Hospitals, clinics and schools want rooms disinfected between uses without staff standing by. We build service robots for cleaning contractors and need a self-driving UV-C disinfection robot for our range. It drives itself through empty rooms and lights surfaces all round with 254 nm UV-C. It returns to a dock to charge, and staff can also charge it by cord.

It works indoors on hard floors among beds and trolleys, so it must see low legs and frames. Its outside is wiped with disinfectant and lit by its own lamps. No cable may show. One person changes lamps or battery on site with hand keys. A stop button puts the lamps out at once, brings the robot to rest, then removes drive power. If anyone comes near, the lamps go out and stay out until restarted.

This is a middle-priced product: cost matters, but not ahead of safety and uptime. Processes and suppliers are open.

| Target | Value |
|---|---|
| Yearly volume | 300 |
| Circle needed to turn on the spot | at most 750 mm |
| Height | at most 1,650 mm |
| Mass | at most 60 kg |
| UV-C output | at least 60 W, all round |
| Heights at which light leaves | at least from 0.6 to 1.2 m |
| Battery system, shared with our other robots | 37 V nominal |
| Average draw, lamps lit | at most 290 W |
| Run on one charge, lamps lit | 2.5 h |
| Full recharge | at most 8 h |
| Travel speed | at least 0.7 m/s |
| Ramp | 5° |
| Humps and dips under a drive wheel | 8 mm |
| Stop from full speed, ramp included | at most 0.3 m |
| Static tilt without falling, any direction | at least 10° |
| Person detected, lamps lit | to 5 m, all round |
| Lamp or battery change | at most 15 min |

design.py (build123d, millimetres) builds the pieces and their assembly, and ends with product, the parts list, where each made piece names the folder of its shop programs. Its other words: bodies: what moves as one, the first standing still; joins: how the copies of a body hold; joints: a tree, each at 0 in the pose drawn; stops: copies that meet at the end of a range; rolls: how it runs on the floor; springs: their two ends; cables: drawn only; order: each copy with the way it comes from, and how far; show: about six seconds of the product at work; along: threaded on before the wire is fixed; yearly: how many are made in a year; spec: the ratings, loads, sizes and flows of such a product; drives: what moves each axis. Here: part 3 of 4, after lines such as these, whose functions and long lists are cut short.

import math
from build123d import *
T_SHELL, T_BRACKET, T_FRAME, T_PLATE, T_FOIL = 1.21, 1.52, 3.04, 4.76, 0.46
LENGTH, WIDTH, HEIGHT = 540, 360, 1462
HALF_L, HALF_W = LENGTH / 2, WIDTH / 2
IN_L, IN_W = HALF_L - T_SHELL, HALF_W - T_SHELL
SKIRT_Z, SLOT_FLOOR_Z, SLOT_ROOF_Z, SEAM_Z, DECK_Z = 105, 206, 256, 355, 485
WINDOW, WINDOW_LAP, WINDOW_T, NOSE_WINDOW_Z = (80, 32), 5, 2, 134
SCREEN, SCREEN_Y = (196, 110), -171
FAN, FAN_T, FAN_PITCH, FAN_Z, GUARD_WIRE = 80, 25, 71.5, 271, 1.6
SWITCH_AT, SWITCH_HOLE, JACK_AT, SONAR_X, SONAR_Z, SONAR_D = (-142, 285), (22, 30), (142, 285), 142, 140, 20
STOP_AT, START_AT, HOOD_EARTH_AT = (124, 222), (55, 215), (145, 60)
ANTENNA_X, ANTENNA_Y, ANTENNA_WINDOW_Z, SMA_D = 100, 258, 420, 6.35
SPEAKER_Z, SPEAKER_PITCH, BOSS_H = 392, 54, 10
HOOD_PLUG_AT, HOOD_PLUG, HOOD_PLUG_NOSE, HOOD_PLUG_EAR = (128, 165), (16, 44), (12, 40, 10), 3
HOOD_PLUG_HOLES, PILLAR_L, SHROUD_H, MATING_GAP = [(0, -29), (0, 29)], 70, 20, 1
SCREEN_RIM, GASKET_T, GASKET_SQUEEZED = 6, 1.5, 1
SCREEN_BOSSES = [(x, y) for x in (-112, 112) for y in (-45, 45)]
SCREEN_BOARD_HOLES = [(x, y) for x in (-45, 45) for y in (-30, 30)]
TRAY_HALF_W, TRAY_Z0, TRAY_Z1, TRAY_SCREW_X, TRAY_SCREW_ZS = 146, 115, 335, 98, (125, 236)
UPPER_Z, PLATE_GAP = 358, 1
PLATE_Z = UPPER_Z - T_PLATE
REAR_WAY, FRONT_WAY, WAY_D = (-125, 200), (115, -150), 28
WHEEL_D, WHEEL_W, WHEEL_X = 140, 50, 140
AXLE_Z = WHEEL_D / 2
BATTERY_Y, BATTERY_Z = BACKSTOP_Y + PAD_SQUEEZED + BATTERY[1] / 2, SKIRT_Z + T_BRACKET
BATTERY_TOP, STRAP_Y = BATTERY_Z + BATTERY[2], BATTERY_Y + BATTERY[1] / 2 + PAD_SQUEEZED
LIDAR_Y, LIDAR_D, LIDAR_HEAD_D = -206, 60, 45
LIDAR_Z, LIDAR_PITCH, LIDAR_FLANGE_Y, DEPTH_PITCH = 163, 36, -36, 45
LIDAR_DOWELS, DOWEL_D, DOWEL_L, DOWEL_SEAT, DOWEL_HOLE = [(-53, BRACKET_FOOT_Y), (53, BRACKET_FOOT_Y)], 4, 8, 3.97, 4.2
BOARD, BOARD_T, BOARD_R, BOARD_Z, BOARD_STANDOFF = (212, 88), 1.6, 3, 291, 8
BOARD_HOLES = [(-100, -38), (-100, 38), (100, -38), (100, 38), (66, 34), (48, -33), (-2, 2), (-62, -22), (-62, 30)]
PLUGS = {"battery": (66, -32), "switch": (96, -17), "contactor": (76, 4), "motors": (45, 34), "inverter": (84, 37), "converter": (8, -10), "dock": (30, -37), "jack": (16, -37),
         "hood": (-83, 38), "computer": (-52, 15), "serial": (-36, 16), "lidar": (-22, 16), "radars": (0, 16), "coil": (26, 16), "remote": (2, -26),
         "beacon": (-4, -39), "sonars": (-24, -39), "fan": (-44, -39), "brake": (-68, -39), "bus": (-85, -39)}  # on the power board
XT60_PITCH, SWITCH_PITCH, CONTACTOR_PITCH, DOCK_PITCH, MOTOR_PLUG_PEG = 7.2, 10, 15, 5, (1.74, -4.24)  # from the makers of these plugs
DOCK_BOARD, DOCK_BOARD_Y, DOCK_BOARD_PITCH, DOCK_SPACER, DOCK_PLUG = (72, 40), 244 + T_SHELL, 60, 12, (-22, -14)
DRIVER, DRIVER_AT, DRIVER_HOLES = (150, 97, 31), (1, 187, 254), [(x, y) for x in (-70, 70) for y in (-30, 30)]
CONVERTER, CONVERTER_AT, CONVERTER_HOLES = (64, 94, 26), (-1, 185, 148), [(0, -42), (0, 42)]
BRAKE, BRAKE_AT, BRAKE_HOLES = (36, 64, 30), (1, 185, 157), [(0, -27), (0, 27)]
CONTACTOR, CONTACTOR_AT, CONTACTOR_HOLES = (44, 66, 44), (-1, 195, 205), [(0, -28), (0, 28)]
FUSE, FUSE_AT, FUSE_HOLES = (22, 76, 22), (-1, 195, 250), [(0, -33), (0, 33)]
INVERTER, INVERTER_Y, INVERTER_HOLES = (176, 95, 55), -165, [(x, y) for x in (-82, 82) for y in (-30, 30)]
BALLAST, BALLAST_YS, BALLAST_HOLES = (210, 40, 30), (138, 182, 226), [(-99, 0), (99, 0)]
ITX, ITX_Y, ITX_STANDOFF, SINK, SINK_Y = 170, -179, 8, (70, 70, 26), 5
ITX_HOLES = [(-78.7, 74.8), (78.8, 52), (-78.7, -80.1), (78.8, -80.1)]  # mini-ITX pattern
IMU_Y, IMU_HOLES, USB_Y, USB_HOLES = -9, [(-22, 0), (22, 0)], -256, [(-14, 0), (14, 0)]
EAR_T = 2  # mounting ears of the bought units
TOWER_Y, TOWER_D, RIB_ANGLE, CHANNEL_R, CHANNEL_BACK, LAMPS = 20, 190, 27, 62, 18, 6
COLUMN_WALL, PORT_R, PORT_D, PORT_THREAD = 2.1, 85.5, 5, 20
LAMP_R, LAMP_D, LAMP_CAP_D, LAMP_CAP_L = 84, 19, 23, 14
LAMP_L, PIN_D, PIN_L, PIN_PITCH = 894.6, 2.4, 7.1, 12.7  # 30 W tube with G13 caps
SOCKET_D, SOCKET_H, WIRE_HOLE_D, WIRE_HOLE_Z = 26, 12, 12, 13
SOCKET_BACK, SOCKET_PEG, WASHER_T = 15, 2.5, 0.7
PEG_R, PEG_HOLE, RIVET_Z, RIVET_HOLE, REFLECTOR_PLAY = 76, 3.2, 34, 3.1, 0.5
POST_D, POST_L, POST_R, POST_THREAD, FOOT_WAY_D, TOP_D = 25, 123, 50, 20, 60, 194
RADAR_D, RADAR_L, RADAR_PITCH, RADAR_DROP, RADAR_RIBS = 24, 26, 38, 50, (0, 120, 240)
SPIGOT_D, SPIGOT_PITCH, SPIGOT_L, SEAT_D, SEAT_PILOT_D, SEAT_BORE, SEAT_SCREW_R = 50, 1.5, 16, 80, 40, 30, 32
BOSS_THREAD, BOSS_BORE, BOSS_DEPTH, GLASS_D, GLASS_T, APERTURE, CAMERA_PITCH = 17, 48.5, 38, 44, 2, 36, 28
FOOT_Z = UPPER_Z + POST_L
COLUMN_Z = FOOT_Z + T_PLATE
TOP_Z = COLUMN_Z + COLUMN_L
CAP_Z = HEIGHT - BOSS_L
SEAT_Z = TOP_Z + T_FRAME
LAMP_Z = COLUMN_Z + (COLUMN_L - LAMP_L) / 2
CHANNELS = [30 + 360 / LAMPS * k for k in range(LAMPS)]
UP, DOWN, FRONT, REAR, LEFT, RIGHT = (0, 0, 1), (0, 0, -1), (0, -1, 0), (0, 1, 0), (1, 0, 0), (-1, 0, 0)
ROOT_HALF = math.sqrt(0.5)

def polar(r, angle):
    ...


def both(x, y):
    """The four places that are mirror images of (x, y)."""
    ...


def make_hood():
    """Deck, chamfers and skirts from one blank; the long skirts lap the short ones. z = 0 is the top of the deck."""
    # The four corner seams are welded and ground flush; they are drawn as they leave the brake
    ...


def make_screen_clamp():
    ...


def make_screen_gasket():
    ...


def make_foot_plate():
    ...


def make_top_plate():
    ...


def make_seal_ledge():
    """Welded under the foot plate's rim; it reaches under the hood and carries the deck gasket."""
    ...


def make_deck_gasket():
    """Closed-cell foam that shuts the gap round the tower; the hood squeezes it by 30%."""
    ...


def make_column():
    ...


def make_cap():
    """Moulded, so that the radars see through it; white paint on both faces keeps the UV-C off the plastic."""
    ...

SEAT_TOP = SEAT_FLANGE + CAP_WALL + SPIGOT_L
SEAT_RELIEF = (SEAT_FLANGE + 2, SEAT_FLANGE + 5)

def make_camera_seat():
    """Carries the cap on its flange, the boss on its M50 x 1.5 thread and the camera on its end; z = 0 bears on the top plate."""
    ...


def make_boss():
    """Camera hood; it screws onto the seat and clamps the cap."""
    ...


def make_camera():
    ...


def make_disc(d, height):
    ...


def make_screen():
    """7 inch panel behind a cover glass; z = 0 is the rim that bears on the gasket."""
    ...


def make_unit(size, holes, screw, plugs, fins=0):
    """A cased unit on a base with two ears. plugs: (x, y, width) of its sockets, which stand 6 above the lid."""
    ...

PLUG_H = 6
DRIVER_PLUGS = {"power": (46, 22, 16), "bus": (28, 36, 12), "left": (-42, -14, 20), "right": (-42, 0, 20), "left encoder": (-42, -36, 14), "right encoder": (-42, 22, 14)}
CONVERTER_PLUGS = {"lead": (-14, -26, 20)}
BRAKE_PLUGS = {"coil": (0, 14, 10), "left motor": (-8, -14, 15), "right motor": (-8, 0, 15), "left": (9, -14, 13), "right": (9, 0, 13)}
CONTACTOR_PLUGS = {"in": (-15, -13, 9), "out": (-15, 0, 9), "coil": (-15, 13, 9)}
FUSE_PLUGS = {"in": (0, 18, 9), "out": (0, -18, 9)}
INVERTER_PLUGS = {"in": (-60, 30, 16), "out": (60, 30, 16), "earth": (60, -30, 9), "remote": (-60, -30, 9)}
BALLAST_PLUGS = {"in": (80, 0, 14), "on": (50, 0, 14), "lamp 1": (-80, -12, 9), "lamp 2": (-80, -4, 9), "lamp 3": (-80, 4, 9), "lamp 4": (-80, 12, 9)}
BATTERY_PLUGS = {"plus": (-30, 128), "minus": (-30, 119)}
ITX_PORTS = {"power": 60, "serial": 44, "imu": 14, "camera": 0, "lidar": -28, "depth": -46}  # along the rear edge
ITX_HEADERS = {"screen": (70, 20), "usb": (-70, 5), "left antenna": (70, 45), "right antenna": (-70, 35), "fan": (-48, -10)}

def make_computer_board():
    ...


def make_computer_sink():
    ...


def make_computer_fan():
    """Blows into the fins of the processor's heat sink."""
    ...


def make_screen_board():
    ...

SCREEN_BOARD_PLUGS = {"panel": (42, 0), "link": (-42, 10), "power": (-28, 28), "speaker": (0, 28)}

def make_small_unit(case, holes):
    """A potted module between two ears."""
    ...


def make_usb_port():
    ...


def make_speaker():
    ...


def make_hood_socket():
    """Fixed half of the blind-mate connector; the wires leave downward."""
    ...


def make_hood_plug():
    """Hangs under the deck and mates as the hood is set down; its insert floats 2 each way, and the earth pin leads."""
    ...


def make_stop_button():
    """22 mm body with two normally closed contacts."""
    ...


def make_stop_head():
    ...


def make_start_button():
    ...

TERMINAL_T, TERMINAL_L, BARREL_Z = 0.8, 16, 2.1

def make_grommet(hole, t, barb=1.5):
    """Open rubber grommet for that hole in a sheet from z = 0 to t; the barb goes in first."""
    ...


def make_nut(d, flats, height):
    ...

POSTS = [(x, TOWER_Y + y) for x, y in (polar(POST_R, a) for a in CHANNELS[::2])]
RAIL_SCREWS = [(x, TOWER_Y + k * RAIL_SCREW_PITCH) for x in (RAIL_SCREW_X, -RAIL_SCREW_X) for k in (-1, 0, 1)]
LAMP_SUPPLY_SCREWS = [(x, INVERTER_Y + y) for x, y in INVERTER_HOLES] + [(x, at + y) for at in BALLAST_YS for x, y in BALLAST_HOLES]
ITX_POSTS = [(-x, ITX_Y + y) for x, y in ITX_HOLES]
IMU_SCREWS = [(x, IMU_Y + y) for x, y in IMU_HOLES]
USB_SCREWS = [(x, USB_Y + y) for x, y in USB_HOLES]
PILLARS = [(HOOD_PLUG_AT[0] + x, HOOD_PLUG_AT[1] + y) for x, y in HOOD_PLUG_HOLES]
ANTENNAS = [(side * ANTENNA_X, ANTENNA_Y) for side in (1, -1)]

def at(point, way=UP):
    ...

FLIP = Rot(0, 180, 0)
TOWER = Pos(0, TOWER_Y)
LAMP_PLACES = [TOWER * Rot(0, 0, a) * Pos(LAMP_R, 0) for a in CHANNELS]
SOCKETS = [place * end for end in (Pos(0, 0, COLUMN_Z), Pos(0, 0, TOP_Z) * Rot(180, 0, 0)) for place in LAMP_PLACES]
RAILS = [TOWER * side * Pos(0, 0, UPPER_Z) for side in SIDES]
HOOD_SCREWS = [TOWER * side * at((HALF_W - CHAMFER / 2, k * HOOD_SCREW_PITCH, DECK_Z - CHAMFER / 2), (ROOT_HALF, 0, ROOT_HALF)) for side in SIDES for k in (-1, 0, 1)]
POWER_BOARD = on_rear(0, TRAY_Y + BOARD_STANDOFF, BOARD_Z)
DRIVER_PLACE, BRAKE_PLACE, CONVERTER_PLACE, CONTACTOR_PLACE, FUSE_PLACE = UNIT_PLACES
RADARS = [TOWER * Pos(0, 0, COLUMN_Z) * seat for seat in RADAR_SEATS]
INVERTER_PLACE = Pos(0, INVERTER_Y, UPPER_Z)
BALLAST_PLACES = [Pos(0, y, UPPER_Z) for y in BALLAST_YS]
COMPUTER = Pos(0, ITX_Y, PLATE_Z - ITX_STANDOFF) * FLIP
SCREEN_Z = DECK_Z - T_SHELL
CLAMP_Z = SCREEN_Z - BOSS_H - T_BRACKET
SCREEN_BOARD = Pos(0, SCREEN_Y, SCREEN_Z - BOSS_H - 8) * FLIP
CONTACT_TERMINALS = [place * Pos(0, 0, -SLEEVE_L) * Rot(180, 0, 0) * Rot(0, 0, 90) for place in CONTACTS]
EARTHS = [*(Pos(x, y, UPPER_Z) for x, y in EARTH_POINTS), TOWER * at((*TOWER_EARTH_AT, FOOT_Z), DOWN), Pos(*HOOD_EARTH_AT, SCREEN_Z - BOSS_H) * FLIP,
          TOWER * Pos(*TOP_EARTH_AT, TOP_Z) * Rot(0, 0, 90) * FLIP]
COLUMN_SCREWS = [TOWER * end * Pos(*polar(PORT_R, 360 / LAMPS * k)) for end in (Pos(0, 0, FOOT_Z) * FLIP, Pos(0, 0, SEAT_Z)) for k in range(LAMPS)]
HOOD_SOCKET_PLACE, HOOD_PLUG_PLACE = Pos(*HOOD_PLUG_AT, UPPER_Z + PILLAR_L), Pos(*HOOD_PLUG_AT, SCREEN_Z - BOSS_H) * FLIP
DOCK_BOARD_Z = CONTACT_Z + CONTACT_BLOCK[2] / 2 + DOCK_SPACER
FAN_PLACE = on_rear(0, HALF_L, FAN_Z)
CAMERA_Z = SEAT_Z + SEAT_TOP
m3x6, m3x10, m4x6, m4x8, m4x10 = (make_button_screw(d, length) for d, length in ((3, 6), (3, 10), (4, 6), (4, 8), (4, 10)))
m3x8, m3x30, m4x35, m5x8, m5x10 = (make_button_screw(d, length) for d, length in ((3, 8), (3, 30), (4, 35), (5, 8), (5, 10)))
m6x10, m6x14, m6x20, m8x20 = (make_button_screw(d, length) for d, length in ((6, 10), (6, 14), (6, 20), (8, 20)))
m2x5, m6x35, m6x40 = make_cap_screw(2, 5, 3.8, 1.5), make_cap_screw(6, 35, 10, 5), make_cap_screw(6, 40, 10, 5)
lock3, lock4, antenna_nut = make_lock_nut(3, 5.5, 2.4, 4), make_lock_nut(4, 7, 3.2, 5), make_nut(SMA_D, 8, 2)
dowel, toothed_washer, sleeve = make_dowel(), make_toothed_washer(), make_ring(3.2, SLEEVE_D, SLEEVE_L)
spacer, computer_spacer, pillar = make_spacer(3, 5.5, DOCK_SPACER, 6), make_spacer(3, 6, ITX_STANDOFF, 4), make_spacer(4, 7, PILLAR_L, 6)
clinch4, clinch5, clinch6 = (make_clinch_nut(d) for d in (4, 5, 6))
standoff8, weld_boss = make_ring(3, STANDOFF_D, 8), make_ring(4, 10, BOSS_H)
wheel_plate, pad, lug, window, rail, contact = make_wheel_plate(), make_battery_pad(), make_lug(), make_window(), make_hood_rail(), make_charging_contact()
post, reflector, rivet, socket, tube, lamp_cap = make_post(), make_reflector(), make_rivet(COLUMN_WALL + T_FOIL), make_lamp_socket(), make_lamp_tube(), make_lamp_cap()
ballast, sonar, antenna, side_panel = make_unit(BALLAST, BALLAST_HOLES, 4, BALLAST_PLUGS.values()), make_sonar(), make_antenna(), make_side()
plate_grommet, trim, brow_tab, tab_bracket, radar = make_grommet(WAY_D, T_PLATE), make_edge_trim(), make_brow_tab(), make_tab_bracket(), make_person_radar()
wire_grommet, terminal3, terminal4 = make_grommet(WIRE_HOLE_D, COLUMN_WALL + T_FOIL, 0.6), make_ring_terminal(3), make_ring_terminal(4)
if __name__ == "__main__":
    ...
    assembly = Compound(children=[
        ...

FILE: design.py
        *[at((x, y, PLATE_Z), DOWN) * computer_spacer for x, y in ITX_POSTS],  # Computer standoff
        COMPUTER * make_computer_board(),  # Computer-1
        COMPUTER * Pos(0, SINK_Y, BOARD_T) * make_computer_sink(),  # Computer heat sink-1
        COMPUTER * Pos(0, SINK_Y, BOARD_T + SINK[2]) * make_computer_fan(),  # Computer fan-1
        *[COMPUTER * Pos(x, y, BOARD_T) * m3x6 for x, y in ITX_HOLES],  # Computer screw
        Pos(0, IMU_Y, PLATE_Z) * FLIP * make_small_unit((34, 24, 14), IMU_HOLES),  # Attitude sensor-1
        Pos(0, USB_Y, UPPER_Z) * make_usb_port(),  # USB port-1
        *[at((x, y, PLATE_Z - EAR_T), DOWN) * m3x6 for x, y in IMU_SCREWS],  # Module screw
        *[Pos(x, y, UPPER_Z + EAR_T) * m3x6 for x, y in USB_SCREWS],  # Module screw
        INVERTER_PLACE * make_unit(INVERTER, INVERTER_HOLES, 4, INVERTER_PLUGS.values(), 8),  # Inverter-1
        *[place * ballast for place in BALLAST_PLACES],  # Ballast
        *[Pos(x, y, UPPER_Z + EAR_T) * m4x6 for x, y in LAMP_SUPPLY_SCREWS],  # Lamp supply screw
        *[place * terminal4 for place in EARTHS],  # Earth terminal
        *[place * Pos(0, 0, TERMINAL_T) * m4x6 for place in EARTHS],  # Earth screw
        *[Pos(x, y, UPPER_Z) * antenna for x, y in ANTENNAS],  # Antenna
        *[at((x, y, PLATE_Z), DOWN) * antenna_nut for x, y in ANTENNAS],  # Antenna nut
        *[Pos(x, y, UPPER_Z) * pillar for x, y in PILLARS],  # Pillar
        HOOD_SOCKET_PLACE * make_hood_socket(),  # Hood socket-1
        *[place * Pos(x, y, HOOD_PLUG_EAR) * m4x8 for place in (HOOD_SOCKET_PLACE, HOOD_PLUG_PLACE) for x, y in HOOD_PLUG_HOLES],  # Connector screw
        *[place * rail for place in RAILS],  # Hood rail
        *[place * Pos(0, 0, -T_SHELL - T_BRACKET) * FLIP * clinch6 for place in HOOD_SCREWS],  # Rail nut
        *[Pos(x, y, UPPER_Z + T_BRACKET) * m4x6 for x, y in RAIL_SCREWS],  # Rail screw

        *[Pos(x, y, UPPER_Z) * post for x, y in POSTS],  # Post
        *[Pos(x, y, COLUMN_Z) * m8x20 for x, y in POSTS],  # Post screw
        *[at((x, y, PLATE_Z), DOWN) * m8x20 for x, y in POSTS],  # Post screw
        TOWER * Pos(0, 0, FOOT_Z) * make_foot_plate(),  # Foot plate-1
        TOWER * Pos(0, 0, FOOT_Z - T_FRAME) * make_seal_ledge(),  # Seal ledge-1
        TOWER * Pos(0, 0, FOOT_Z) * make_deck_gasket(),  # Deck gasket-1
        TOWER * Pos(0, 0, FOOT_Z) * make_grommet(FOOT_WAY_D, T_PLATE),  # Tower grommet-1
        TOWER * Pos(0, 0, COLUMN_Z) * make_column(),  # Column-1
        *[TOWER * Rot(0, 0, a) * Pos(CHANNEL_R, 0, COLUMN_Z) * reflector for a in CHANNELS],  # Reflector
        *[TOWER * Rot(0, 0, a) * at((CHANNEL_R + T_FOIL, 0, z), LEFT) * rivet for a in CHANNELS for z in (COLUMN_Z + RIVET_Z, TOP_Z - RIVET_Z)],  # Rivet
        *[TOWER * Rot(0, 0, a) * at((CHANNEL_R - COLUMN_WALL, 0, z), LEFT) * wire_grommet for a in CHANNELS for z in (COLUMN_Z + WIRE_HOLE_Z, TOP_Z - WIRE_HOLE_Z)],  # Wire grommet
        *[place * radar for place in RADARS],  # Person radar
        *[place * Pos(x, 0, EAR_T) * m3x6 for place in RADARS for x in (-RADAR_PITCH / 2, RADAR_PITCH / 2)],  # Radar screw
        TOWER * Pos(0, 0, TOP_Z) * make_top_plate(),  # Top plate-1
        *[place * toothed_washer for place in COLUMN_SCREWS],  # Toothed washer
        *[place * Pos(0, 0, WASHER_T) * m6x20 for place in COLUMN_SCREWS],  # Column screw
        *[place * socket for place in SOCKETS],  # Lamp socket
        *[place * Pos(0, 0, -T_PLATE) * FLIP * m3x8 for place in SOCKETS[:LAMPS]],  # Lower socket screw
        *[place * Pos(0, 0, -T_FRAME) * FLIP * m3x6 for place in SOCKETS[LAMPS:]],  # Upper socket screw
        *[place * Pos(0, 0, LAMP_Z) * tube for place in LAMP_PLACES],  # UV-C lamp
        *[place * end * lamp_cap for place in LAMP_PLACES for end in (Pos(0, 0, LAMP_Z), Pos(0, 0, LAMP_Z + LAMP_L) * FLIP)],  # Tube end
        TOWER * Pos(0, 0, SEAT_Z) * make_camera_seat(),  # Camera seat-1
        *[TOWER * at((*polar(SEAT_SCREW_R, a), TOP_Z), DOWN) * m4x10 for a in CHANNELS[::2]],  # Seat screw
        TOWER * Pos(0, 0, CAMERA_Z) * make_camera(),  # Camera-1
        *[TOWER * Pos(x, y, CAMERA_Z + BOARD_T) * m2x5 for x, y in both(CAMERA_PITCH / 2, CAMERA_PITCH / 2)],  # Camera screw
        TOWER * Pos(0, 0, CAP_Z) * make_cap(),  # Cap-1
        TOWER * Pos(0, 0, CAP_Z) * make_boss(),  # Boss-1

        TOWER * Pos(0, 0, HEIGHT - GLASS_T) * make_disc(GLASS_D, GLASS_T),  # Camera glass-1

        Pos(0, 0, DECK_Z) * make_hood(),  # Hood-1
        *[place * m6x10 for place in HOOD_SCREWS],  # Hood screw
        *[at((x, SCREEN_Y + y, SCREEN_Z), DOWN) * weld_boss for x, y in SCREEN_BOSSES],  # Weld boss
        *[at((x, IN_L, SPEAKER_Z), FRONT) * weld_boss for x in (-SPEAKER_PITCH / 2, SPEAKER_PITCH / 2)],  # Weld boss
        at((*HOOD_EARTH_AT, SCREEN_Z), DOWN) * weld_boss,  # Weld boss-7
        *[at((x, y, SCREEN_Z), DOWN) * weld_boss for x, y in PILLARS],  # Weld boss
        HOOD_PLUG_PLACE * make_hood_plug(),  # Hood plug-1
        Pos(0, SCREEN_Y, SCREEN_Z - GASKET_T) * make_screen_gasket(),  # Screen gasket-1
        Pos(0, SCREEN_Y, SCREEN_Z - GASKET_SQUEEZED) * make_screen(),  # Touch screen-1
        Pos(0, SCREEN_Y, CLAMP_Z) * make_screen_clamp(),  # Screen clamp-1
        *[at((x, SCREEN_Y + y, CLAMP_Z), DOWN) * m4x8 for x, y in SCREEN_BOSSES],  # Screen screw
        *[SCREEN_BOARD * Pos(x, y, -8) * standoff8 for x, y in SCREEN_BOARD_HOLES],  # Screen standoff
        SCREEN_BOARD * make_screen_board(),  # Screen board-1
        *[SCREEN_BOARD * Pos(x, y, BOARD_T) * m3x6 for x, y in SCREEN_BOARD_HOLES],  # Screen board screw
        at((0, IN_L - BOSS_H, SPEAKER_Z), FRONT) * make_speaker(),  # Speaker-1
        *[at((x, IN_L - BOSS_H - EAR_T, SPEAKER_Z), FRONT) * m4x8 for x in (-SPEAKER_PITCH / 2, SPEAKER_PITCH / 2)],  # Speaker screw
        *[at((x, IN_L, ANTENNA_WINDOW_Z), FRONT) * window for x, y in ANTENNAS],  # Window
        Pos(*STOP_AT, DECK_Z) * make_stop_button(),  # Stop button-1
        Pos(*STOP_AT, DECK_Z + 12) * make_stop_head(),  # Stop head-1
        at((*STOP_AT, SCREEN_Z), DOWN) * make_nut(22, 27, 5),  # Stop nut-1
        Pos(*START_AT, DECK_Z) * make_start_button(),  # Start button-1
        at((*START_AT, SCREEN_Z), DOWN) * make_nut(19, 22, 3),  # Start nut-1
    ])


# ---------------------------------------------------------------- wiring

def point(place, x=0, y=0, z=0):
    return tuple((place * Pos(x, y, z)).position)


def plug(name, dy=0, dx=0):
    return point(POWER_BOARD, PLUGS[name][0] + dx, PLUGS[name][1] + dy, BOARD_T)


def lid(place, size, socket):
    return point(place, socket[0], socket[1], size[2] + PLUG_H)


def itx_port(name):
    return point(COMPUTER, -ITX_PORTS[name], ITX / 2, 13)


def itx_header(name):
    return point(COMPUTER, -ITX_HEADERS[name][0], ITX_HEADERS[name][1], BOARD_T + PLUG_H)


def screen_plug(name):
    return point(SCREEN_BOARD, *SCREEN_BOARD_PLUGS[name], BOARD_T + PLUG_H)


def lead(d, colour, start, end, *moves, rides=None):
    """A cable of straight runs and bends of a little over three diameters. A move gives new coordinates, or names those that it takes from the end.
    rides: the body that carries its first run and bend."""
    corners = [Vector(start)]
    for move in moves:
        new = dict(zip("xyz", corners[-1])) | (move if isinstance(move, dict) else {k: end["xyz".index(k)] for k in move})
        corners.append(Vector(*new.values()))
    ways = [(b - a).normalized() for a, b in zip(corners, corners[1:])]
    through = [(corners[0], ways[0])]
    for corner, a, b in zip(corners[1:], ways, ways[1:]):
        back = 3.3 * d * math.tan(math.radians(a.get_angle(b) / 2))
        through += [(corner - a * back, a), (corner + b * back, b)]
    through.append((corners[-1], ways[-1]))
    return {"d": d, "finish": colour + " plastic",
            "through": [[rides if rides and k < 3 else "frame", [round(v, 2) for v in p], [round(v, 3) for v in w]] for k, (p, w) in enumerate(through)]}


def motor_leads(side, turn_x, cross_y, gutter_x):
    """Phases, Hall sensors and encoder in one sheath: out of the hollow axle, round a slack loop in the pan under the pack's runway, and along the left upright to the brake relay.
    From there the phases go on through its contacts to the driver, and the sensor cores go past it."""
    s = 1 if side == "left" else -1
    (x, y, z), phases = (lid(BRAKE_PLACE, BRAKE, BRAKE_PLUGS[name]) for name in (f"{side} motor", side))
    return [lead(6, "black", (s * (WHEEL_X - 8), 0, AXLE_Z), (x, y, z + 2), dict(x=turn_x), dict(y=cross_y), dict(x=gutter_x), dict(z=SKIRT_Z + 5), "y", "z", "x", rides=f"{side} carrier"),
            lead(5, "black", phases, lid(DRIVER_PLACE, DRIVER, DRIVER_PLUGS[side]), dict(x=90), "z", "x"),
            lead(3, "grey", (x, y, z - 4), lid(DRIVER_PLACE, DRIVER, DRIVER_PLUGS[f"{side} encoder"]), dict(x=96), "y", "z", "x")]


def radar_leads():
    """Supply, bus and contact loop: up the column beside the camera's lead to the first radar, and on from radar to radar."""
    inward, outward = ([point(place, x, 0, -RADAR_L) for place in RADARS] for x in (5, -5))
    round_by = lambda *angles: [dict(x=x, y=TOWER_Y + y) for x, y in (polar(45, a) for a in angles)]
    return [lead(4, "violet", plug("radars"), inward[1], dict(y=182), dict(z=TRAY_Z1 + 7), dict(y=TOWER_Y + 7), "z", *round_by(RADAR_RIBS[1]), "xy"),
            *[lead(4, "violet", outward[k], inward[(k + 1) % 3], *round_by(RADAR_RIBS[k]), round_by(RADAR_RIBS[k] + 60)[0] | dict(z=inward[k][2]), *round_by(RADAR_RIBS[k] + 120), "xy") for k in (1, 2)]]


def lamp_leads():
    """A pair of wires from a ballast to each socket, through the foot plate and inside the column."""
    ends = [(k, top, polar(22, a + (-15 if top else 15))) for k, a in enumerate(CHANNELS) for top in (0, 1)]
    levels = sorted(ends, key=lambda end: round(end[2][1], 3))
    leads = []
    for k, top, (x, y) in ends:
        z = TOP_Z - WIRE_HOLE_Z if top else COLUMN_Z + WIRE_HOLE_Z
        near, socket = polar(46, CHANNELS[k]), polar(LAMP_R - SOCKET_BACK, CHANNELS[k])
        leads.append(lead(3, "white", lid(BALLAST_PLACES[k // 2], BALLAST, BALLAST_PLUGS[f"lamp {k % 2 * 2 + top + 1}"]), (socket[0], TOWER_Y + socket[1], z),
                          dict(z=406 + 4.5 * levels.index((k, top, (x, y)))), dict(x=x), dict(y=TOWER_Y + y), "z", dict(x=near[0], y=TOWER_Y + near[1]), "xy"))
    return leads


def hood_leads(earth):
    """What the hood carries, up to its plug. These leads keep clear of the tower and lie over all others, so they rise with the hood."""
    (x, y), (wide, long), z = HOOD_PLUG_AT, HOOD_PLUG, UPPER_Z + PILLAR_L + SHROUD_H + 8
    return [
        lead(4, "yellow", (*STOP_AT, DECK_Z - 42), (x + wide / 2, y + 15, z), dict(z=425), dict(x=152), "z", "y", "x"),
        lead(3, "green", (*START_AT, DECK_Z - 30), (x - wide / 2, y + 17, z + 6), dict(z=440), dict(x=95, y=y + 17), "z", "x"),
        lead(3, "green", earth, (x + wide / 2, y - 12, z), dict(y=95), dict(x=150, y=125, z=z), "y", "x"),
        lead(4, "yellow", screen_plug("power"), (x - 5, y - long / 2, z), dict(z=443), dict(x=x - 5, y=-90, z=z), "y"),
        lead(4, "blue", screen_plug("link"), (x + 5, y - long / 2, z), dict(z=443), dict(x=x + 5, y=-110, z=z), "y"),
        lead(1, "white", (-78, SCREEN_Y, SCREEN_Z - BOSS_H), screen_plug("panel"), dict(z=450), "x", "z"),
        lead(3, "black", screen_plug("speaker"), (-11, IN_L - BOSS_H - 8, SPEAKER_Z), dict(z=447), dict(x=-114, y=-100, z=z), "y", dict(x=-45), "z", "x"),
    ]


def wiring():
    battery = {name: (x, BATTERY_Y + y, BATTERY_TOP + PLUG_H) for name, (x, y) in BATTERY_PLUGS.items()}
    driver, converter, contactor, fuse, brake, inverter = ({name: lid(place, size, socket) for name, socket in sockets.items()} for place, size, sockets in (
        (DRIVER_PLACE, DRIVER, DRIVER_PLUGS), (CONVERTER_PLACE, CONVERTER, CONVERTER_PLUGS), (CONTACTOR_PLACE, CONTACTOR, CONTACTOR_PLUGS),
        (FUSE_PLACE, FUSE, FUSE_PLUGS), (BRAKE_PLACE, BRAKE, BRAKE_PLUGS), (INVERTER_PLACE, INVERTER, INVERTER_PLUGS)))
    ballast = [{name: lid(place, BALLAST, BALLAST_PLUGS[name]) for name in ("in", "on")} for place in BALLAST_PLACES]
    switch = [(SWITCH_AT[0] + 4, HALF_L - 24, SWITCH_AT[1] + dz) for dz in (7, -7)]
    earth, dock = ([point(place, 0, TERMINAL_L, BARREL_Z) for place in places] for places in (EARTHS, CONTACT_TERMINALS))
    hood = {name: point(HOOD_SOCKET_PLACE, x, y, -10) for name, x, y in (("board", 0, 3), ("link", -5, -15), ("earth", 6, -15))}
    lidar = {name: (x, LIDAR_Y + LIDAR_D / 2 + 4, LIDAR_Z + 15) for name, x in (("data", -4), ("power", 4))}
    pin, over_tray = XT60_PITCH / 2, TRAY_Z1 + 7
    (rear_x, rear_y), (front_x, front_y) = REAR_WAY, FRONT_WAY
    return [
        # battery rail
        lead(4, "red", battery["plus"], plug("battery", dx=pin), "z", "x", "y"),
        lead(4, "black", battery["minus"], plug("battery", dx=-pin), "z", "x", "y"),
        lead(4, "red", plug("switch", -SWITCH_PITCH / 2), fuse["in"], "y", "xz"),
        lead(4, "red", fuse["out"], switch[1], dict(x=-103), "z", "x", "y"),
        lead(4, "red", switch[0], plug("switch", SWITCH_PITCH / 2), dict(y=228), "xz", "y"),
        # switched rail
        lead(4, "red", plug("contactor", -CONTACTOR_PITCH / 2), contactor["in"], "y", "z", "x"),
        lead(4, "red", plug("contactor", CONTACTOR_PITCH / 2), contactor["out"], "y", "z", "x"),
        lead(3, "blue", plug("coil"), contactor["coil"], "y", dict(x=-72), "z", "x"),
        lead(6, "red", plug("motors"), driver["power"], "y", dict(x=70), dict(x=90, z=driver["power"][2]), "x"),
        lead(4, "grey", plug("bus"), driver["bus"], "y", "z", "x"),
        lead(3, "blue", plug("brake"), brake["coil"], "y", dict(z=226), dict(x=89), "z", "x"),
        *motor_leads("left", 15, 56, 73),
        *motor_leads("right", -15, 68, 65),
        *radar_leads(),
        # lamp supply
        lead(6, "red", plug("inverter"), inverter["in"], dict(y=rear_y), dict(x=rear_x), dict(z=440), "y", "x", "z"),
        lead(5, "brown", inverter["out"], ballast[0]["in"], dict(z=436), "xy", "z"),
        lead(3, "grey", plug("remote"), inverter["remote"], dict(y=rear_y + 3), dict(x=rear_x - 6), dict(z=430), "y", "x", "z"),
        *[lead(5, "brown", a["on"], b["in"], dict(z=412), "xy", "z") for a, b in zip(ballast, ballast[1:])],
        *lamp_leads(),
        # earth wires to inverter, foot plate, hood and top plate
        lead(3, "green", earth[0], inverter["earth"], dict(y=-180), dict(z=432), "xy", "z"),
        lead(3, "green", earth[1], earth[4], dict(y=-180), dict(z=420), dict(y=-95), dict(x=earth[4][0], y=-70), dict(z=458), dict(y=-35, z=earth[4][2]), "y"),
        lead(3, "green", earth[2], hood["earth"], dict(y=-180), dict(z=381), "y", "z"),
        lead(3, "green", earth[3], earth[6], dict(y=-180), dict(z=390), dict(y=TOWER_Y), dict(x=10.5), "z", "x"),
        # 12 V rail
        lead(6, "red", plug("converter"), converter["lead"], dict(y=175), dict(x=-89, z=268), "yz", "x"),
        lead(5, "yellow", plug("computer"), itx_port("power"), dict(y=178), dict(z=over_tray), dict(y=100), dict(x=ITX_PORTS["power"], y=40, z=itx_port("power")[2]), "y"),
        # hood, charge socket and ultrasonic sensors
        lead(6, "grey", hood["board"], plug("hood"), "z", "x", "y"),
        lead(4, "black", (JACK_AT[0], HALF_L - 13, JACK_AT[1]), plug("jack"), dict(y=240), "xz", "y"),
        lead(3, "grey", (SONAR_X, HALF_L - 20, SONAR_Z), plug("sonars", dx=-2), dict(y=240), dict(x=90), "z", "x", "y"),
        lead(3, "grey", (-SONAR_X, HALF_L - 20, SONAR_Z), plug("sonars", dx=2), dict(y=240), dict(x=-90), "z", "x", "y"),
        # what the service panel carries; these leads are unplugged and come away with it, which leaves the pack's way free
        *[lead(3, colour, end, plug("dock", dx=dx), dict(x=math.copysign(66, end[0])), dict(y=220), dict(z=272), "x", dict(y=180), dict(y=160, z=plug("dock")[2]), "y")
          for end, colour, dx in zip(dock, ("red", "black"), (-DOCK_PITCH / 2, DOCK_PITCH / 2))],
        lead(3, "black", point(FAN_PLACE, -FAN / 2, 0, -20), plug("fan"), dict(x=95), dict(z=225), dict(y=228), dict(z=255), "xz", "y"),
        lead(4, "grey", (DOCK_PLUG[0], DOCK_BOARD_Y + DOCK_PLUG[1], DOCK_BOARD_Z + BOARD_T), plug("beacon"), dict(z=185), dict(x=45), dict(z=222), "x", "z", "y"),
        # lidar and depth camera; the loops let their bracket come out below, and lie over and ahead of the pack
        lead(3, "yellow", lidar["power"], plug("lidar"), dict(y=-145), dict(z=270), dict(x=150), dict(y=-108), "x", dict(y=60), dict(z=over_tray), dict(y=178), "z", "y"),
        lead(5, "black", lidar["data"], itx_port("lidar"), dict(y=-145), dict(z=275), dict(x=-150), dict(y=-108), "x", dict(y=-50), "z", "y"),
        lead(4, "black", (0, LIDAR_Y + LIDAR_FLANGE_Y, NOSE_WINDOW_Z), itx_port("depth"), dict(y=-155), dict(x=30, y=-130), dict(z=288), dict(x=150), dict(y=-100), "x", dict(y=-50), "z", "y"),
        # computer
        lead(4, "grey", plug("serial"), itx_port("serial"), dict(y=178), dict(z=over_tray), dict(y=100), dict(x=ITX_PORTS["serial"], y=40, z=itx_port("serial")[2]), "y"),
        lead(4, "black", (0, TOWER_Y, CAMERA_Z - 5), itx_port("camera"), "z", "y"),
        lead(3, "grey", (ITX_PORTS["imu"], IMU_Y - 12, PLATE_Z - 8), itx_port("imu"), dict(y=-35), dict(y=-70, z=itx_port("imu")[2]), "y"),
        lead(4, "black", (0, USB_Y + 12, UPPER_Z + 4), itx_header("usb"), dict(y=-228), dict(x=-front_x), dict(z=395), dict(y=front_y - 4), dict(z=300), "xy", "z"),
        lead(4, "blue", hood["link"], itx_header("screen"), dict(z=400), dict(x=front_x - 3, y=110), dict(y=front_y - 4), dict(z=300), "xy", "z"),
        lead(1.5, "black", point(COMPUTER, SINK[0] / 2, ITX_HEADERS["fan"][1], BOARD_T + SINK[2] + 5), itx_header("fan"), "x", "z"),
        *[lead(2, "black", (x, y, UPPER_Z - 9), itx_header(name), dict(z=over_tray), dict(x=math.copysign(142, x), y=230), dict(y=-60), dict(z=315), "xy", "z")
          for (x, y), name in zip(ANTENNAS, ("left antenna", "right antenna"))],
        *hood_leads(earth[5]),
    ]


# ---------------------------------------------------------------- order of assembly

def n(piece, *numbers):
    """Copies of a piece: n("Lug", 3) is Lug-3, n("Lug", 1, 4) is Lug-1 to Lug-4, and n("Cap") is Cap-1."""
    first, last = (numbers[0], numbers[-1]) if numbers else (1, 1)
    return [f"{piece}-{k}" for k in range(first, last + 1)]


def put(copies, way=UP, travel=30):
    return {"put": copies, "from": list(way), "travel": travel}


def group(name, first, *steps):
    return {"group": name, "steps": [{"put": first}, *steps]}


def hub_stator(k):
    return n("Hub axle", k) + n("Hub stator", k) + n("Hub winding", 2 * k - 1, 2 * k) + n("Hub encoder board", k) + n("Hub bearing inner ring", 2 * k - 1, 2 * k)


def hub_rotor(k):
    return n("Hub rotor", k) + n("Hub cup", k) + n("Hub cover", k) + n("Hub cover screw", 6 * k - 5, 6 * k) + n("Hub bearing outer ring", 2 * k - 1, 2 * k) + n("Tyre", k)


def drive_module(name, k):
    return group(name, n("Carrier", k), put(n("Bush", 2 * k - 1, 2 * k)), put(n("Bush", 2 * k + 3, 2 * k + 4), DOWN), put(hub_stator(k) + hub_rotor(k), DOWN, 100),
                 put(n("Axle clamp", k), DOWN), put(n("Clamp screw", 2 * k - 1, 2 * k), UP, 45))


def upright(side, k, inward):
    """k: 0 for the left one, 1 for the right."""
    return group(f"{side} upright", n(f"{side.capitalize()} upright"), put(n("Upright nut", 2 * k + 1, 2 * k + 2), inward), put(n("Frame nut", 3 - 2 * k, 4 - 2 * k), DOWN),
                 put(n("Flange nut", 3 - 2 * k, 4 - 2 * k), FRONT))


def assembly_order():
    """The pack slides in last, level, through the hatch: four panel screws, two strap screws and the plugs of pack and panel free it. The tray goes in through the rear,
    casters and sensors from below, and the lower shell slides on from the front, so each comes off with the tower in place. The deck alone sets the shell's height.
    A caster's fork is turned aside for each of its screws. A lamp socket's leads are fed through its grommet as it goes in."""
    outward = [(*polar(1, a), 0) for a in CHANNELS]
    slopes = [(ROOT_HALF, 0, ROOT_HALF), (-ROOT_HALF, 0, ROOT_HALF)]
    lug_ways = [UP] * 4 + [FRONT] * 4
    return [
        {"put": n("Chassis")}, put(n("Frame nut", 5, 8), DOWN), put(n("Caster nut", 1, 8) + n("Bracket nut", 1, 4)), put(n("Battery tray"), UP, 80),
        upright("left", 0, RIGHT), put(["@left upright"], UP, 80), upright("right", 1, LEFT), put(["@right upright"], UP, 80),
        put(n("Battery stop"), FRONT, 50), put(n("Battery pad", 1), REAR, 220),
        put(n("End block", 1, 2), UP, 320), put(n("Guide rod", 1, 4), UP, 320), put(n("Rod screw", 1, 4), DOWN), put(n("Droop stop", 1, 4), UP, 310),
        *[step for k, side, s in ((1, "left", 1), (2, "right", -1)) for step in (drive_module(f"{side} drive", k), {"put": [f"@{side} drive"], "path": [[0, 0, 140], [s * 120, 0, 0]]})],
        put(n("Bump stop", 1, 4), UP, 240), put(n("Spring", 1, 4), UP, 240), put(n("End block", 3, 4), UP, 200), put(n("Rod screw", 5, 8)),
        put(n("Block screw", 1, 2), LEFT, 50), put(n("Block screw", 3, 4), RIGHT, 50),
        group("left beam", n("Wheel plate", 1), put(n("Caster nut", 13, 16))), put(["@left beam"], LEFT, 40),
        group("right beam", n("Wheel plate", 2), put(n("Caster nut", 9, 12))), put(["@right beam"], RIGHT, 40), put(n("Wheel plate screw", 1, 4)),
        *[put(n("Caster plate", k) + n("Caster fork", k) + n("Caster wheel", k), DOWN, 110) for k in (1, 2, 3, 4)],
        put(n("Caster screw", 1, 8) + n("Beam screw", 1, 8), DOWN),
        group("foot", n("Foot plate"), put(n("Seal ledge"), DOWN), put(n("Deck gasket")), put(n("Tower grommet")), put(n("Earth terminal", 5), DOWN), put(n("Earth screw", 5), DOWN),
              put(n("Post", 1, 3), DOWN), put(n("Post screw", 1, 3))),
        group("head", n("Top plate"), put(n("Camera seat")), put(n("Seat screw", 1, 3), DOWN), put(n("Earth terminal", 7), DOWN), put(n("Earth screw", 7), DOWN),
              put(n("Camera")), put(n("Camera screw", 1, 4))),
        group("tower", n("Column"), *[put(n("Reflector", k + 1), way, 40) for k, way in enumerate(outward)],
              *[put(n("Rivet", 2 * k + 1, 2 * k + 2) + n("Wire grommet", 2 * k + 1, 2 * k + 2), way, 40) for k, way in enumerate(outward)],
              *[put(n("Person radar", k + 1), (*polar(1, a), 0), 40) for k, a in enumerate(RADAR_RIBS)],
              *[put(n("Radar screw", 2 * k + 1, 2 * k + 2), (*polar(1, a), 0)) for k, a in enumerate(RADAR_RIBS)],
              put(["@foot"], DOWN), put(n("Toothed washer", 1, 6), DOWN), put(n("Column screw", 1, 6), DOWN), put(["@head"]), put(n("Toothed washer", 7, 12)), put(n("Column screw", 7, 12)),
              *[{"put": n("Lamp socket", first + k), "path": [[0, 0, lift * (SOCKET_PEG + 0.5)], [40 * v for v in way]]} for first, lift in ((1, 1), (7, -1)) for k, way in enumerate(outward)],
              put(n("Lower socket screw", 1, 6), DOWN), put(n("Upper socket screw", 1, 6))),
        group("upper plate", n("Upper plate"), put(n("Computer standoff", 1, 4), DOWN), put(n("Grommet", 1, 5)),
              put(n("Inverter") + n("Ballast", 1, 3) + n("USB port")), put(n("Lamp supply screw", 1, 10), UP, 60), put(n("Module screw", 3, 4)),
              put(n("Earth terminal", 1, 4)), put(n("Earth screw", 1, 4)), put(n("Antenna", 1, 2)), put(n("Antenna nut", 1, 2), DOWN),
              put(n("Pillar", 1, 2)), put(n("Hood socket")), put(n("Connector screw", 1, 2)),
              put(["@tower"], UP, 70), put(n("Post screw", 4, 6), DOWN), put(n("Attitude sensor"), DOWN), put(n("Module screw", 1, 2), DOWN),
              put(n("Computer") + n("Computer heat sink") + n("Computer fan"), DOWN), put(n("Computer screw", 1, 4), DOWN)),
        put(["@upper plate"], UP, 60), put(n("Upper plate screw", 1, 4)),
        *[group(f"lug {k}", n("Lug", k), put(n("Lug nut", k), way)) for k, way in enumerate(lug_ways, 1)],
        group("lower shell", n("Slot floor"), put(n("Slot wall")), put(n("Nose"), FRONT), put(n("Brow")), put(n("Side", 1), LEFT), put(n("Side", 2), RIGHT),
              *[put([f"@lug {k}"], way) for k, way in enumerate([DOWN] * 2 + [REAR] * 4, 3)], put(n("Brow tab", 1, 2), REAR),
              put(n("Window", 1), REAR)),
        put(["@lower shell"], FRONT, 560), put(n("Shell screw", 3, 4), DOWN),
        *[step for k in (1, 2) for step in (group(f"tab bracket {k}", n("Tab bracket", k), put(n("Tab nut", k), REAR)), put([f"@tab bracket {k}"], UP, 40))],
        put(n("Tab screw", 1, 2)), put(n("Tab screw", 3, 4), FRONT),
        group("sensors", n("Lidar bracket"), put(n("Bracket dowel", 1, 2)), put(n("Lidar"), UP, 40), put(n("Lidar screw", 1, 4), DOWN),
              put(n("Depth camera"), FRONT), put(n("Depth camera screw", 1, 2), REAR)),
        put(["@sensors"], DOWN, 160), put(n("Bracket screw", 1, 4), DOWN),
        group("tray", n("Tray"), put(n("Tray nut", 1, 6), LEFT), put(n("Tray nut", 7, 12), RIGHT), put(n("Tray standoff", 1, len(BOARD_HOLES)) + n("Strap nut", 1, 2), FRONT),
              put(n("Edge trim", 1)), put(n("Edge trim", 2), DOWN), put(n("Motor driver") + n("Brake relay"), RIGHT), put(n("Converter") + n("Contactor") + n("Main fuse"), LEFT),
              put(n("Unit screw", 1, 6), RIGHT, 60), put(n("Unit screw", 7, 12), LEFT, 60), put(n("Power board"), REAR, 110), put(n("Power board screw", 1, len(BOARD_HOLES)), REAR, 50)),
        put(["@tray"], REAR, 170), put(n("Tray screw", 1, 4), REAR, 60),
        group("rear wall", n("Rear wall"), put(n("Panel nut", 1, 4), FRONT), put(["@lug 1"], FRONT), put(["@lug 2"], FRONT),
              put(n("Ultrasonic sensor", 1, 2) + n("Main switch") + n("Charge socket"), REAR, 40), put(n("Socket nut"), FRONT)),
        put(["@rear wall"], REAR, 50), put(n("Rear wall screw", 1, 4), REAR), put(n("Shell screw", 1, 2), DOWN),
        *[step for k in (1, 2) for step in (group(f"rail {k}", n("Hood rail", k), put(n("Rail nut", 3 * k - 2, 3 * k), [-v for v in slopes[k - 1]], 10)), put([f"@rail {k}"]))],
        put(n("Rail screw", 1, 6)),
        group("hood", n("Hood"), put(n("Weld boss", 1, 4) + n("Weld boss", 7, 9), DOWN), put(n("Weld boss", 5, 6), FRONT), put(n("Window", 3, 4), FRONT),
              put(n("Speaker"), FRONT), put(n("Speaker screw", 1, 2), FRONT), put(n("Earth terminal", 6), DOWN), put(n("Earth screw", 6), DOWN),
              put(n("Hood plug"), DOWN), put(n("Connector screw", 3, 4), DOWN),
              put(n("Stop button") + n("Stop head"), UP, 50), put(n("Stop nut"), DOWN, 50), put(n("Start button"), UP, 40), put(n("Start nut"), DOWN, 40),
              put(n("Screen gasket"), DOWN), put(n("Touch screen"), DOWN),
              group("screen clamp", n("Screen clamp"), put(n("Screen standoff", 1, 4)), put(n("Screen board"), DOWN), put(n("Screen board screw", 1, 4), DOWN)),
              put(["@screen clamp"], DOWN), put(n("Screen screw", 1, 4), DOWN)),
        put(["@hood"], UP, 1120), put(n("Hood screw", 1, 3), slopes[0]), put(n("Hood screw", 4, 6), slopes[1]),
        *[put(n("UV-C lamp", k + 1) + n("Tube end", 2 * k + 1, 2 * k + 2), way, 40) | {"turn": {"at": list(point(LAMP_PLACES[k], z=LAMP_Z)), "axis": list(UP), "angle": -90}}
          for k, way in enumerate(outward)],
        put(n("Cap"), UP, 140), group("boss", n("Boss"), put(n("Camera glass"))), put(["@boss"], UP, 45),
        group("battery", n("Battery"), put(n("Battery sling"), UP, 120)), put(["@battery"], REAR, 360),
        group("strap", n("Battery strap"), put(n("Battery pad", 2), FRONT, 90)), put(["@strap"], REAR, 150), put(n("Strap screw", 1, 2), REAR, 150),
        group("dock contacts", n("Contact block"), put(n("Contact sleeve", 1, 2), FRONT), put(n("Charging contact", 1, 2), REAR), put(n("Contact screw", 1, 2), REAR, 40),
              put(n("Contact terminal", 1, 2), FRONT), put(n("Contact nut", 1, 2), FRONT), put(n("Spacer", 1, 2)), put(n("Dock board")), put(n("Dock baffle")), put(n("Dock board screw", 1, 2))),
        group("service panel", n("Service panel"), put(n("Window", 2), FRONT), put(["@dock contacts"], FRONT), put(n("Contact block screw", 1, 2), REAR),
              put(n("Fan"), FRONT), put(n("Fan screw", 1, 4), REAR, 45), put(n("Fan guard"), FRONT), put(n("Fan nut", 1, 4), FRONT)),
        put(["@service panel"], REAR, 60), put(n("Panel screw", 1, 4), REAR),
    ]


# ---------------------------------------------------------------- the product

def made(name, material, finish, **more):
    return {name: {"folder": name.lower().replace(" ", "_"), "material": material, "finish": finish, **more}}


def bought(name, finish, material, grams, **more):
    return {"bought": name, "finish": finish, "material": material, "grams": grams, **more}


def thread(d, pitch, start, end, male=False):
    return {"male": male, "d": d, "pitch": pitch, "from": list(start), "to": list(end)}


def tapped(d, pitch, places, z0, z1):
    return [thread(d, pitch, (x, y, z0), (x, y, z1)) for x, y in places]


def spacer_threads(d, pitch, length, stud):
    return [thread(d, pitch, (0, 0, 0), (0, 0, -stud), True), thread(d, pitch, (0, 0, length), (0, 0, length - 2 * d))]


def pairs(first, second, how):
    return [[a, b, how] for a, b in zip(first, second * len(first) if len(second) == 1 else second)]


WHITE, BLACK = "#f4f4f4 paint", "#2a2a2a paint"
HUB_MOTOR = "5.5 inch brushless hub motor 36 V 150 W with 1024-line encoder"
CASTER = "75 mm swivel plate caster 60 kg, holes 38 x 58"
LAMP = "UV-C quartz lamp tube 30 W 254 nm, G13"
MINI_ITX = "mini-ITX computer 12 V 30 W with fan cooler, 32 GB drive and Wi-Fi"
STOP = "emergency stop switch 22 mm, 2 NC, twist release"
CASTER_NAMES = ["right front", "right rear", "left front", "left rear"]
# Screws of suspension, frame and tower are set with medium threadlocker, which is not listed
STANDARD = {
    "ISO7380 M3x6": ["Power board screw", "Computer screw", "Module screw", "Upper socket screw", "Screen board screw", "Radar screw"],
    "ISO7380 M3x8": ["Lidar screw", "Depth camera screw", "Dock board screw", "Lower socket screw"], "ISO7380 M3x30": ["Contact screw"],
    "ISO7380 M4x6": ["Unit screw", "Panel screw", "Lamp supply screw", "Rail screw", "Earth screw"],
    "ISO7380 M4x8": ["Connector screw", "Tray screw", "Screen screw", "Speaker screw"], "ISO7380 M4x10": ["Bracket screw", "Contact block screw", "Seat screw"], "ISO7380 M4x35": ["Fan screw"],
    "ISO7380 M5x8": ["Rear wall screw", "Tab screw"], "ISO7380 M5x10": ["Wheel plate screw", "Strap screw", "Shell screw", "Upper plate screw"],
    "ISO7380 M6x14": ["Caster screw", "Beam screw"], "ISO7380 M6x20": ["Rod screw", "Column screw"], "ISO7380 M8x20": ["Post screw"],
    "ISO4762 M2x5": ["Camera screw"], "ISO4762 M6x35": ["Clamp screw"], "ISO4762 M6x40": ["Block screw"],
    "ISO10511 M3": ["Contact nut"], "ISO10511 M4": ["Fan nut"], "ISO4035 M8x1": ["Socket nut"], f"ISO2338 {DOWEL_D}x{DOWEL_L}": ["Bracket dowel"],
    "CLINCH M4": ["Tray nut", "Panel nut", "Flange nut", "Bracket nut"], "CLINCH M5": ["Lug nut", "Frame nut", "Strap nut", "Tab nut"], "CLINCH M6": ["Upright nut", "Rail nut", "Caster nut"],
    "STANDOFF M3x8": ["Tray standoff", "Screen standoff"], "JACK 5.5x2.1": ["Charge socket"]}

product = {
    "name": "UV-C disinfection mobile robot",
    "yearly": 300,
    "pieces": {
        **{k: v for name in ("Chassis", "Wheel plate") for k, v in made(name, "structural steel S355", BLACK).items()},
        **{k: v for name in ("Left upright", "Right upright", "Upper plate", "Battery stop") for k, v in made(name, "mild steel S235", BLACK).items()},
        **{k: v for name in ("Side", "Nose", "Brow", "Slot floor", "Slot wall", "Rear wall", "Lug", "Brow tab", "Service panel", "Hood") for k, v in made(name, "steel DC01", WHITE).items()},
        **{k: v for name in ("Tray", "Hood rail", "Screen clamp", "Tab bracket") for k, v in made(name, "steel DC01", "zinc steel").items()},
        **{k: v for name in ("End block", "Carrier", "Post") for k, v in made(name, "aluminium 6061-T6", "aluminium").items()},
        **made("Axle clamp", "aluminium 7075-T6", "aluminium"), **made("Screen gasket", "foam", "dark grey foam"),
        **made("Battery tray", "steel DC01", BLACK), **made("Battery strap", "mild steel S235", "zinc steel"), **made("Lidar bracket", "mild steel S235", "zinc steel"),
        **made("Seal ledge", "mild steel S235", WHITE), **made("Deck gasket", "foam", "light grey foam"), **made("Dock baffle", "ASA", "black plastic"),
        **made("Battery pad", "foam", "dark grey foam"), **made("Window", "acrylic", "#2e2e2e plastic"),
        **made("Contact block", "acetal (POM)", "black plastic"), **made("Charging contact", "phosphor bronze", "nickel", flexible=True),
        **made("Power board", "FR4", "green"), **made("Dock board", "FR4", "green"),
        **made("Guide rod", "hardened shaft steel", "steel"), **made("Spring", "spring steel", "blackened steel"),
        **made("Bump stop", "rubber NR", "black rubber"), **made("Droop stop", "rubber NR", "black rubber"),
        **made("Foot plate", "mild steel S235", WHITE), **made("Top plate", "mild steel S235", WHITE), **made("Column", "aluminium 6063-T6", WHITE),
        **made("Reflector", "aluminium 1050-H14", "aluminium"), **made("Cap", "ASA", WHITE),
        **made("Camera seat", "aluminium 6061-T6", "aluminium", threads=[thread(SPIGOT_D, SPIGOT_PITCH, (0, 0, SEAT_TOP), (0, 0, SEAT_RELIEF[1]), True)]),
        **made("Boss", "aluminium 6061-T6", WHITE, threads=[thread(SPIGOT_D, SPIGOT_PITCH, (0, 0, 0), (0, 0, BOSS_THREAD))]),
        **{name: {"bought": size} for size, names in STANDARD.items() for name in names},
        "Hood screw": {"bought": "ISO7380 M6x10", "finish": "blackened steel"},
        "Rivet": {"bought": f"RIVET 3x{COLUMN_WALL + T_FOIL:g}", "material": "aluminium 5052-H32", "finish": "aluminium"},
        "Hub axle": bought(HUB_MOTOR, "steel", "steel", 110), "Hub stator": bought(HUB_MOTOR, "steel", "steel", 790), "Hub winding": bought(HUB_MOTOR, "copper", "copper", 80),
        "Hub encoder board": bought(HUB_MOTOR, "green plastic", "FR4", 8), "Hub bearing inner ring": bought(HUB_MOTOR, "steel", "steel", 10),
        "Hub bearing outer ring": bought(HUB_MOTOR, "steel", "steel", 20), "Hub rotor": bought(HUB_MOTOR, "nickel", "steel", 220), "Hub cup": bought(HUB_MOTOR, BLACK, "aluminium", 355),
        "Hub cover": bought(HUB_MOTOR, BLACK, "aluminium", 127), "Hub cover screw": bought(HUB_MOTOR, "blackened steel", "steel", 0.7), "Tyre": bought(HUB_MOTOR, "black rubber", "rubber", 270),
        "Caster plate": bought(CASTER, BLACK, "steel", 170), "Caster fork": bought(CASTER, BLACK, "steel", 220), "Caster wheel": bought(CASTER, "#262626 plastic", "TPU", 120),
        "Bush": bought("sintered bronze flanged bush 12 x 18 x 20", "bronze", "sintered bronze", 24),
        "Battery": bought("lithium-ion battery pack 37 V 20.8 Ah with protection board and thermistor", "#2456a8 plastic", "PVC", 7000),
        "Lidar": bought("905 nm lidar, 270 degrees, 20 m, 12 V 3 W", "#101010 plastic", "PC", 190, threads=tapped(3, 0.5, both(LIDAR_PITCH / 2, LIDAR_PITCH / 2), 0, 6)),
        "Depth camera": bought("USB depth camera 5 V 2 W", "dark grey paint", "aluminium", 70, threads=tapped(3, 0.5, [(-DEPTH_PITCH / 2, 0), (DEPTH_PITCH / 2, 0)], 0, 6)),
        "Camera": bought("5 megapixel USB camera module 5 V 1 W", "black plastic", "FR4", 14), "Camera glass": bought("fused silica window 44 x 2", "clear", "glass", 7),
        "Attitude sensor": bought("nine-axis attitude sensor 5 V, USB", "red paint", "aluminium", 25), "USB port": bought("panel micro USB socket", "black plastic", "ABS", 6),
        "Ultrasonic sensor": bought("ultrasonic sensor 5 V 40 kHz in a rubber sleeve", "black rubber", "rubber", 12),
        "Motor driver": bought("two-axis hub servo driver 24-48 V, 2 x 15 A, RS485, with stop input", "black paint", "aluminium", 430),
        "Brake relay": bought("flange-mount relay, 4 changeover contacts 15 A, coil 12 V 1.2 W", "light grey plastic", "PC V0", 75),
        "Person radar": bought("60 GHz people radar for moving bases 12 V 1 W, 140 x 140 degrees, 8 m, RS485, with fail-safe contact", "white plastic", "PBT-GF30", 22),
        "Hood socket": bought("24-pole blind-mate drawer socket 250 V 5 A", "black plastic", "PBT-GF30 V0", 30),
        "Hood plug": bought("24-pole floating blind-mate drawer plug 250 V 5 A, earth pin first", "black plastic", "PBT-GF30 V0", 34),
        "Battery sling": bought("endless webbing sling 25 x 400", "#d8741c fabric", "fabric", 20),
        "Converter": bought("DC-DC converter 36 V to 12 V 10 A", "aluminium", "aluminium", 290), "Contactor": bought("DC contactor 48 V 50 A, coil 12 V 2 W, holding down to 6 V", "dark grey plastic", "PBT-GF30 V0", 190),
        "Main fuse": bought("fuse 30 A 58 V in its holder", "black plastic", "PA6", 45), "Inverter": bought("sine inverter 36 V DC to 220 V AC 300 W with remote input and overload cut-out", "#3a6fb0 paint", "aluminium", 800),
        "Ballast": bought("electronic ballast 220 V, 2 x 30 W", "light grey paint", "steel", 210),
        "Computer": bought(MINI_ITX, "#1d5c34 plastic", "FR4", 330), "Computer heat sink": bought(MINI_ITX, "aluminium", "aluminium", 120),
        "Computer fan": bought(MINI_ITX, "black plastic", "PBT-GF30", 40),
        "Touch screen": bought("7 inch IPS touch screen 1024 x 600", "#0c0c0c plastic", "glass", 260), "Screen board": bought("display computer board 12 V 5 W", "#1d5c34 plastic", "FR4", 55),
        "Speaker": bought("speaker 4 ohm 3 W", "black plastic", "ABS", 35),
        "Antenna": bought("dual-band Wi-Fi whip antenna with SMA bulkhead and lead", "black plastic", "ABS", 12, threads=[thread(SMA_D, 0.7, (0, 0, 0), (0, 0, -9), True)]),
        "Antenna nut": bought("SMA panel nut 1/4-36", "brass", "brass", 0.5, threads=[thread(SMA_D, 0.7, (0, 0, 0), (0, 0, 2))]),

        "Fan": bought("fan 80 x 25, 12 V 1.5 W", "black plastic", "PBT-GF30", 80), "Fan guard": bought("wire finger guard 80 mm", "nickel", "steel", 16),
        "Stop button": bought(STOP, "yellow plastic", "PA6", 30, threads=[thread(22, 1.5, (0, 0, 0), (0, 0, -14), True)]), "Stop head": bought(STOP, "red plastic", "PA6", 14),
        "Stop nut": bought("panel nut M22 x 1.5", "black plastic", "PA6", 2, threads=[thread(22, 1.5, (0, 0, 0), (0, 0, 5))]),
        "Start button": bought("push button switch 19 mm, 1 NO, green", "green plastic", "PA6", 16, threads=[thread(19, 1, (0, 0, 0), (0, 0, -12), True)]),
        "Start nut": bought("panel nut M19 x 1", "nickel", "brass", 3, threads=[thread(19, 1, (0, 0, 0), (0, 0, 3))]),
        "Main switch": bought("snap-in rocker switch 30 A 48 V DC, 22 x 30", "black plastic", "PA6", 18),
        "UV-C lamp": bought(LAMP, "#9aa6b8 plastic", "glass", 110), "Tube end": bought(LAMP, "white plastic", "ceramic", 12),
        "Lamp socket": bought("G13 rotary lamp holder with flying leads and M3 brass insert", "white plastic", "PBT-GF30 V0", 10, threads=tapped(3, 0.5, [(0, 0)], 0, 4)),
        "Weld boss": bought("weld standoff M4 x 10", "steel", "mild steel S235", 5, threads=tapped(4, 0.7, [(0, 0)], BOSS_H, 0)),
        "Toothed washer": bought("serrated lock washer DIN 6798 A 6.4, captive on its screw", "zinc steel", "spring steel", 0.4),
        "Contact sleeve": bought("knurled brass compression limiter 3.2 x 6 x 20", "brass", "brass", 3.4),
        "Earth terminal": bought("ring terminal M4, DIN 46234", "nickel", "copper", 1), "Contact terminal": bought("ring terminal M3, DIN 46234", "nickel", "copper", 0.8),
        "Spacer": bought("hexagon spacer M3 x 12, male-female", "brass", "brass", 2.5, threads=spacer_threads(3, 0.5, DOCK_SPACER, 6)),
        "Computer standoff": bought("motherboard spacer M3 x 8, male-female, 6 across flats", "brass", "brass", 2, threads=spacer_threads(3, 0.5, ITX_STANDOFF, 4)),
        "Pillar": bought("hexagon spacer M4 x 70, male-female", "zinc steel", "steel", 23, threads=spacer_threads(4, 0.7, PILLAR_L, 6)),
        "Grommet": bought("rubber grommet 28 x 5", "black rubber", "rubber EPDM", 3), "Tower grommet": bought("rubber grommet 60 x 5", "black rubber", "rubber EPDM", 7),
        "Wire grommet": bought("silicone grommet 12 x 2.5", "black rubber", "silicone", 0.7), "Edge trim": bought("rubber edge trim for 1.5 mm sheet", "black rubber", "rubber EPDM", 6),
    },
    "bodies": {
        "frame": n("Chassis"),
        **{f"{side} carrier": n("Carrier", k) + n("Bush", 2 * k - 1, 2 * k) + n("Bush", 2 * k + 3, 2 * k + 4) + n("Axle clamp", k) + n("Clamp screw", 2 * k - 1, 2 * k) + hub_stator(k)
           for k, side in ((1, "left"), (2, "right"))},
        "left wheel": hub_rotor(1), "right wheel": hub_rotor(2),
        **{f"{name} fork": n("Caster fork", k + 1) for k, name in enumerate(CASTER_NAMES)},
        **{f"{name} caster wheel": n("Caster wheel", k + 1) for k, name in enumerate(CASTER_NAMES)},
    },
    "joins": [
        # MIG stitch welds in the frame; TIG seams, ground flush, in the lower shell, and a tight one round the seal ledge; spot welds on battery tray, lugs and tabs; stud welds under the hood
        *pairs(n("Left upright") + n("Right upright") + n("Battery tray"), n("Chassis"), "weld"), *pairs(n("Left upright") + n("Right upright"), n("Battery stop"), "weld"),
        *pairs(n("Slot wall") + n("Nose") + n("Side", 1, 2), n("Slot floor"), "weld"), *pairs(n("Seal ledge"), n("Foot plate"), "weld"),
        *pairs(n("Slot wall") + n("Side", 1, 2) + n("Brow tab", 1, 2), n("Brow"), "weld"),
        *pairs(n("Side", 1, 2) + n("Lug", 3, 4), n("Nose"), "weld"), *pairs(n("Lug", 1, 2), n("Rear wall"), "weld"),
        *pairs(n("Lug", 5, 8), n("Side", 1) * 2 + n("Side", 2) * 2, "weld"), *pairs(n("Weld boss", 1, 9), n("Hood"), "weld"),
        # Clinch nuts and standoffs are pressed into holes of their maker's size until the sheet flows into their groove, which is not drawn
        *pairs(n("Frame nut", 5, 8) + n("Caster nut", 1, 8) + n("Bracket nut", 1, 4), n("Chassis"), "press"), *pairs(n("Tab nut", 1, 2), n("Tab bracket", 1, 2), "press"),
        *pairs(n("Caster nut", 13, 16), n("Wheel plate", 1), "press"), *pairs(n("Caster nut", 9, 12), n("Wheel plate", 2), "press"),
        *pairs(n("Upright nut", 1, 2) + n("Frame nut", 3, 4) + n("Flange nut", 3, 4), n("Left upright"), "press"),
        *pairs(n("Upright nut", 3, 4) + n("Frame nut", 1, 2) + n("Flange nut", 1, 2), n("Right upright"), "press"),
        *pairs(n("Tray nut", 1, 12) + n("Strap nut", 1, 2) + n("Tray standoff", 1, len(BOARD_HOLES)), n("Tray"), "press"), *pairs(n("Lug nut", 1, 8), n("Lug", 1, 8), "press"),
        *pairs(n("Panel nut", 1, 4), n("Rear wall"), "press"),
        *pairs(n("Rail nut", 1, 3), n("Hood rail", 1), "press"), *pairs(n("Rail nut", 4, 6), n("Hood rail", 2), "press"), *pairs(n("Screen standoff", 1, 4), n("Screen clamp"), "press"),
        *pairs(n("Bush", 1, 2) + n("Bush", 5, 6), n("Carrier", 1), "press"), *pairs(n("Bush", 3, 4) + n("Bush", 7, 8), n("Carrier", 2), "press"),
        *pairs(n("Bracket dowel", 1, 2), n("Lidar bracket"), "press"), *pairs(n("Contact sleeve", 1, 2), n("Contact block"), "press"),
        *pairs(n("Bump stop", 1, 4), n("Guide rod", 1, 4), "press"), *pairs(n("Droop stop", 1, 4), n("Guide rod", 1, 4), "press"),
        *pairs(n("Battery pad", 1, 2), n("Battery stop") + n("Battery strap"), "glue"), *pairs(n("Tube end", 1, 12), [f"UV-C lamp-{k // 2 + 1}" for k in range(12)], "glue"),
        *pairs(n("Window", 1, 4), n("Nose") + n("Service panel") + n("Hood") * 2, "glue"), *pairs(n("Camera glass"), n("Boss"), "glue"),
        *pairs(n("Screen gasket"), n("Hood"), "glue"), *pairs(n("Deck gasket"), n("Seal ledge"), "glue"), *pairs(n("Edge trim", 1, 2), n("Tray"), "glue"),
        *pairs(n("Battery sling"), n("Battery"), "glue"),  # taped to the pack's sides
        *pairs(n("Main switch") + n("Ultrasonic sensor", 1, 2), n("Rear wall"), "snap"),
        # A tube's pins turn with the socket's rotor and click behind its contact springs; the rotor is not drawn
        *pairs(n("Tube end", 1, 12), [f"Lamp socket-{k // 2 + k % 2 * LAMPS + 1}" for k in range(12)], "snap"),
    ],
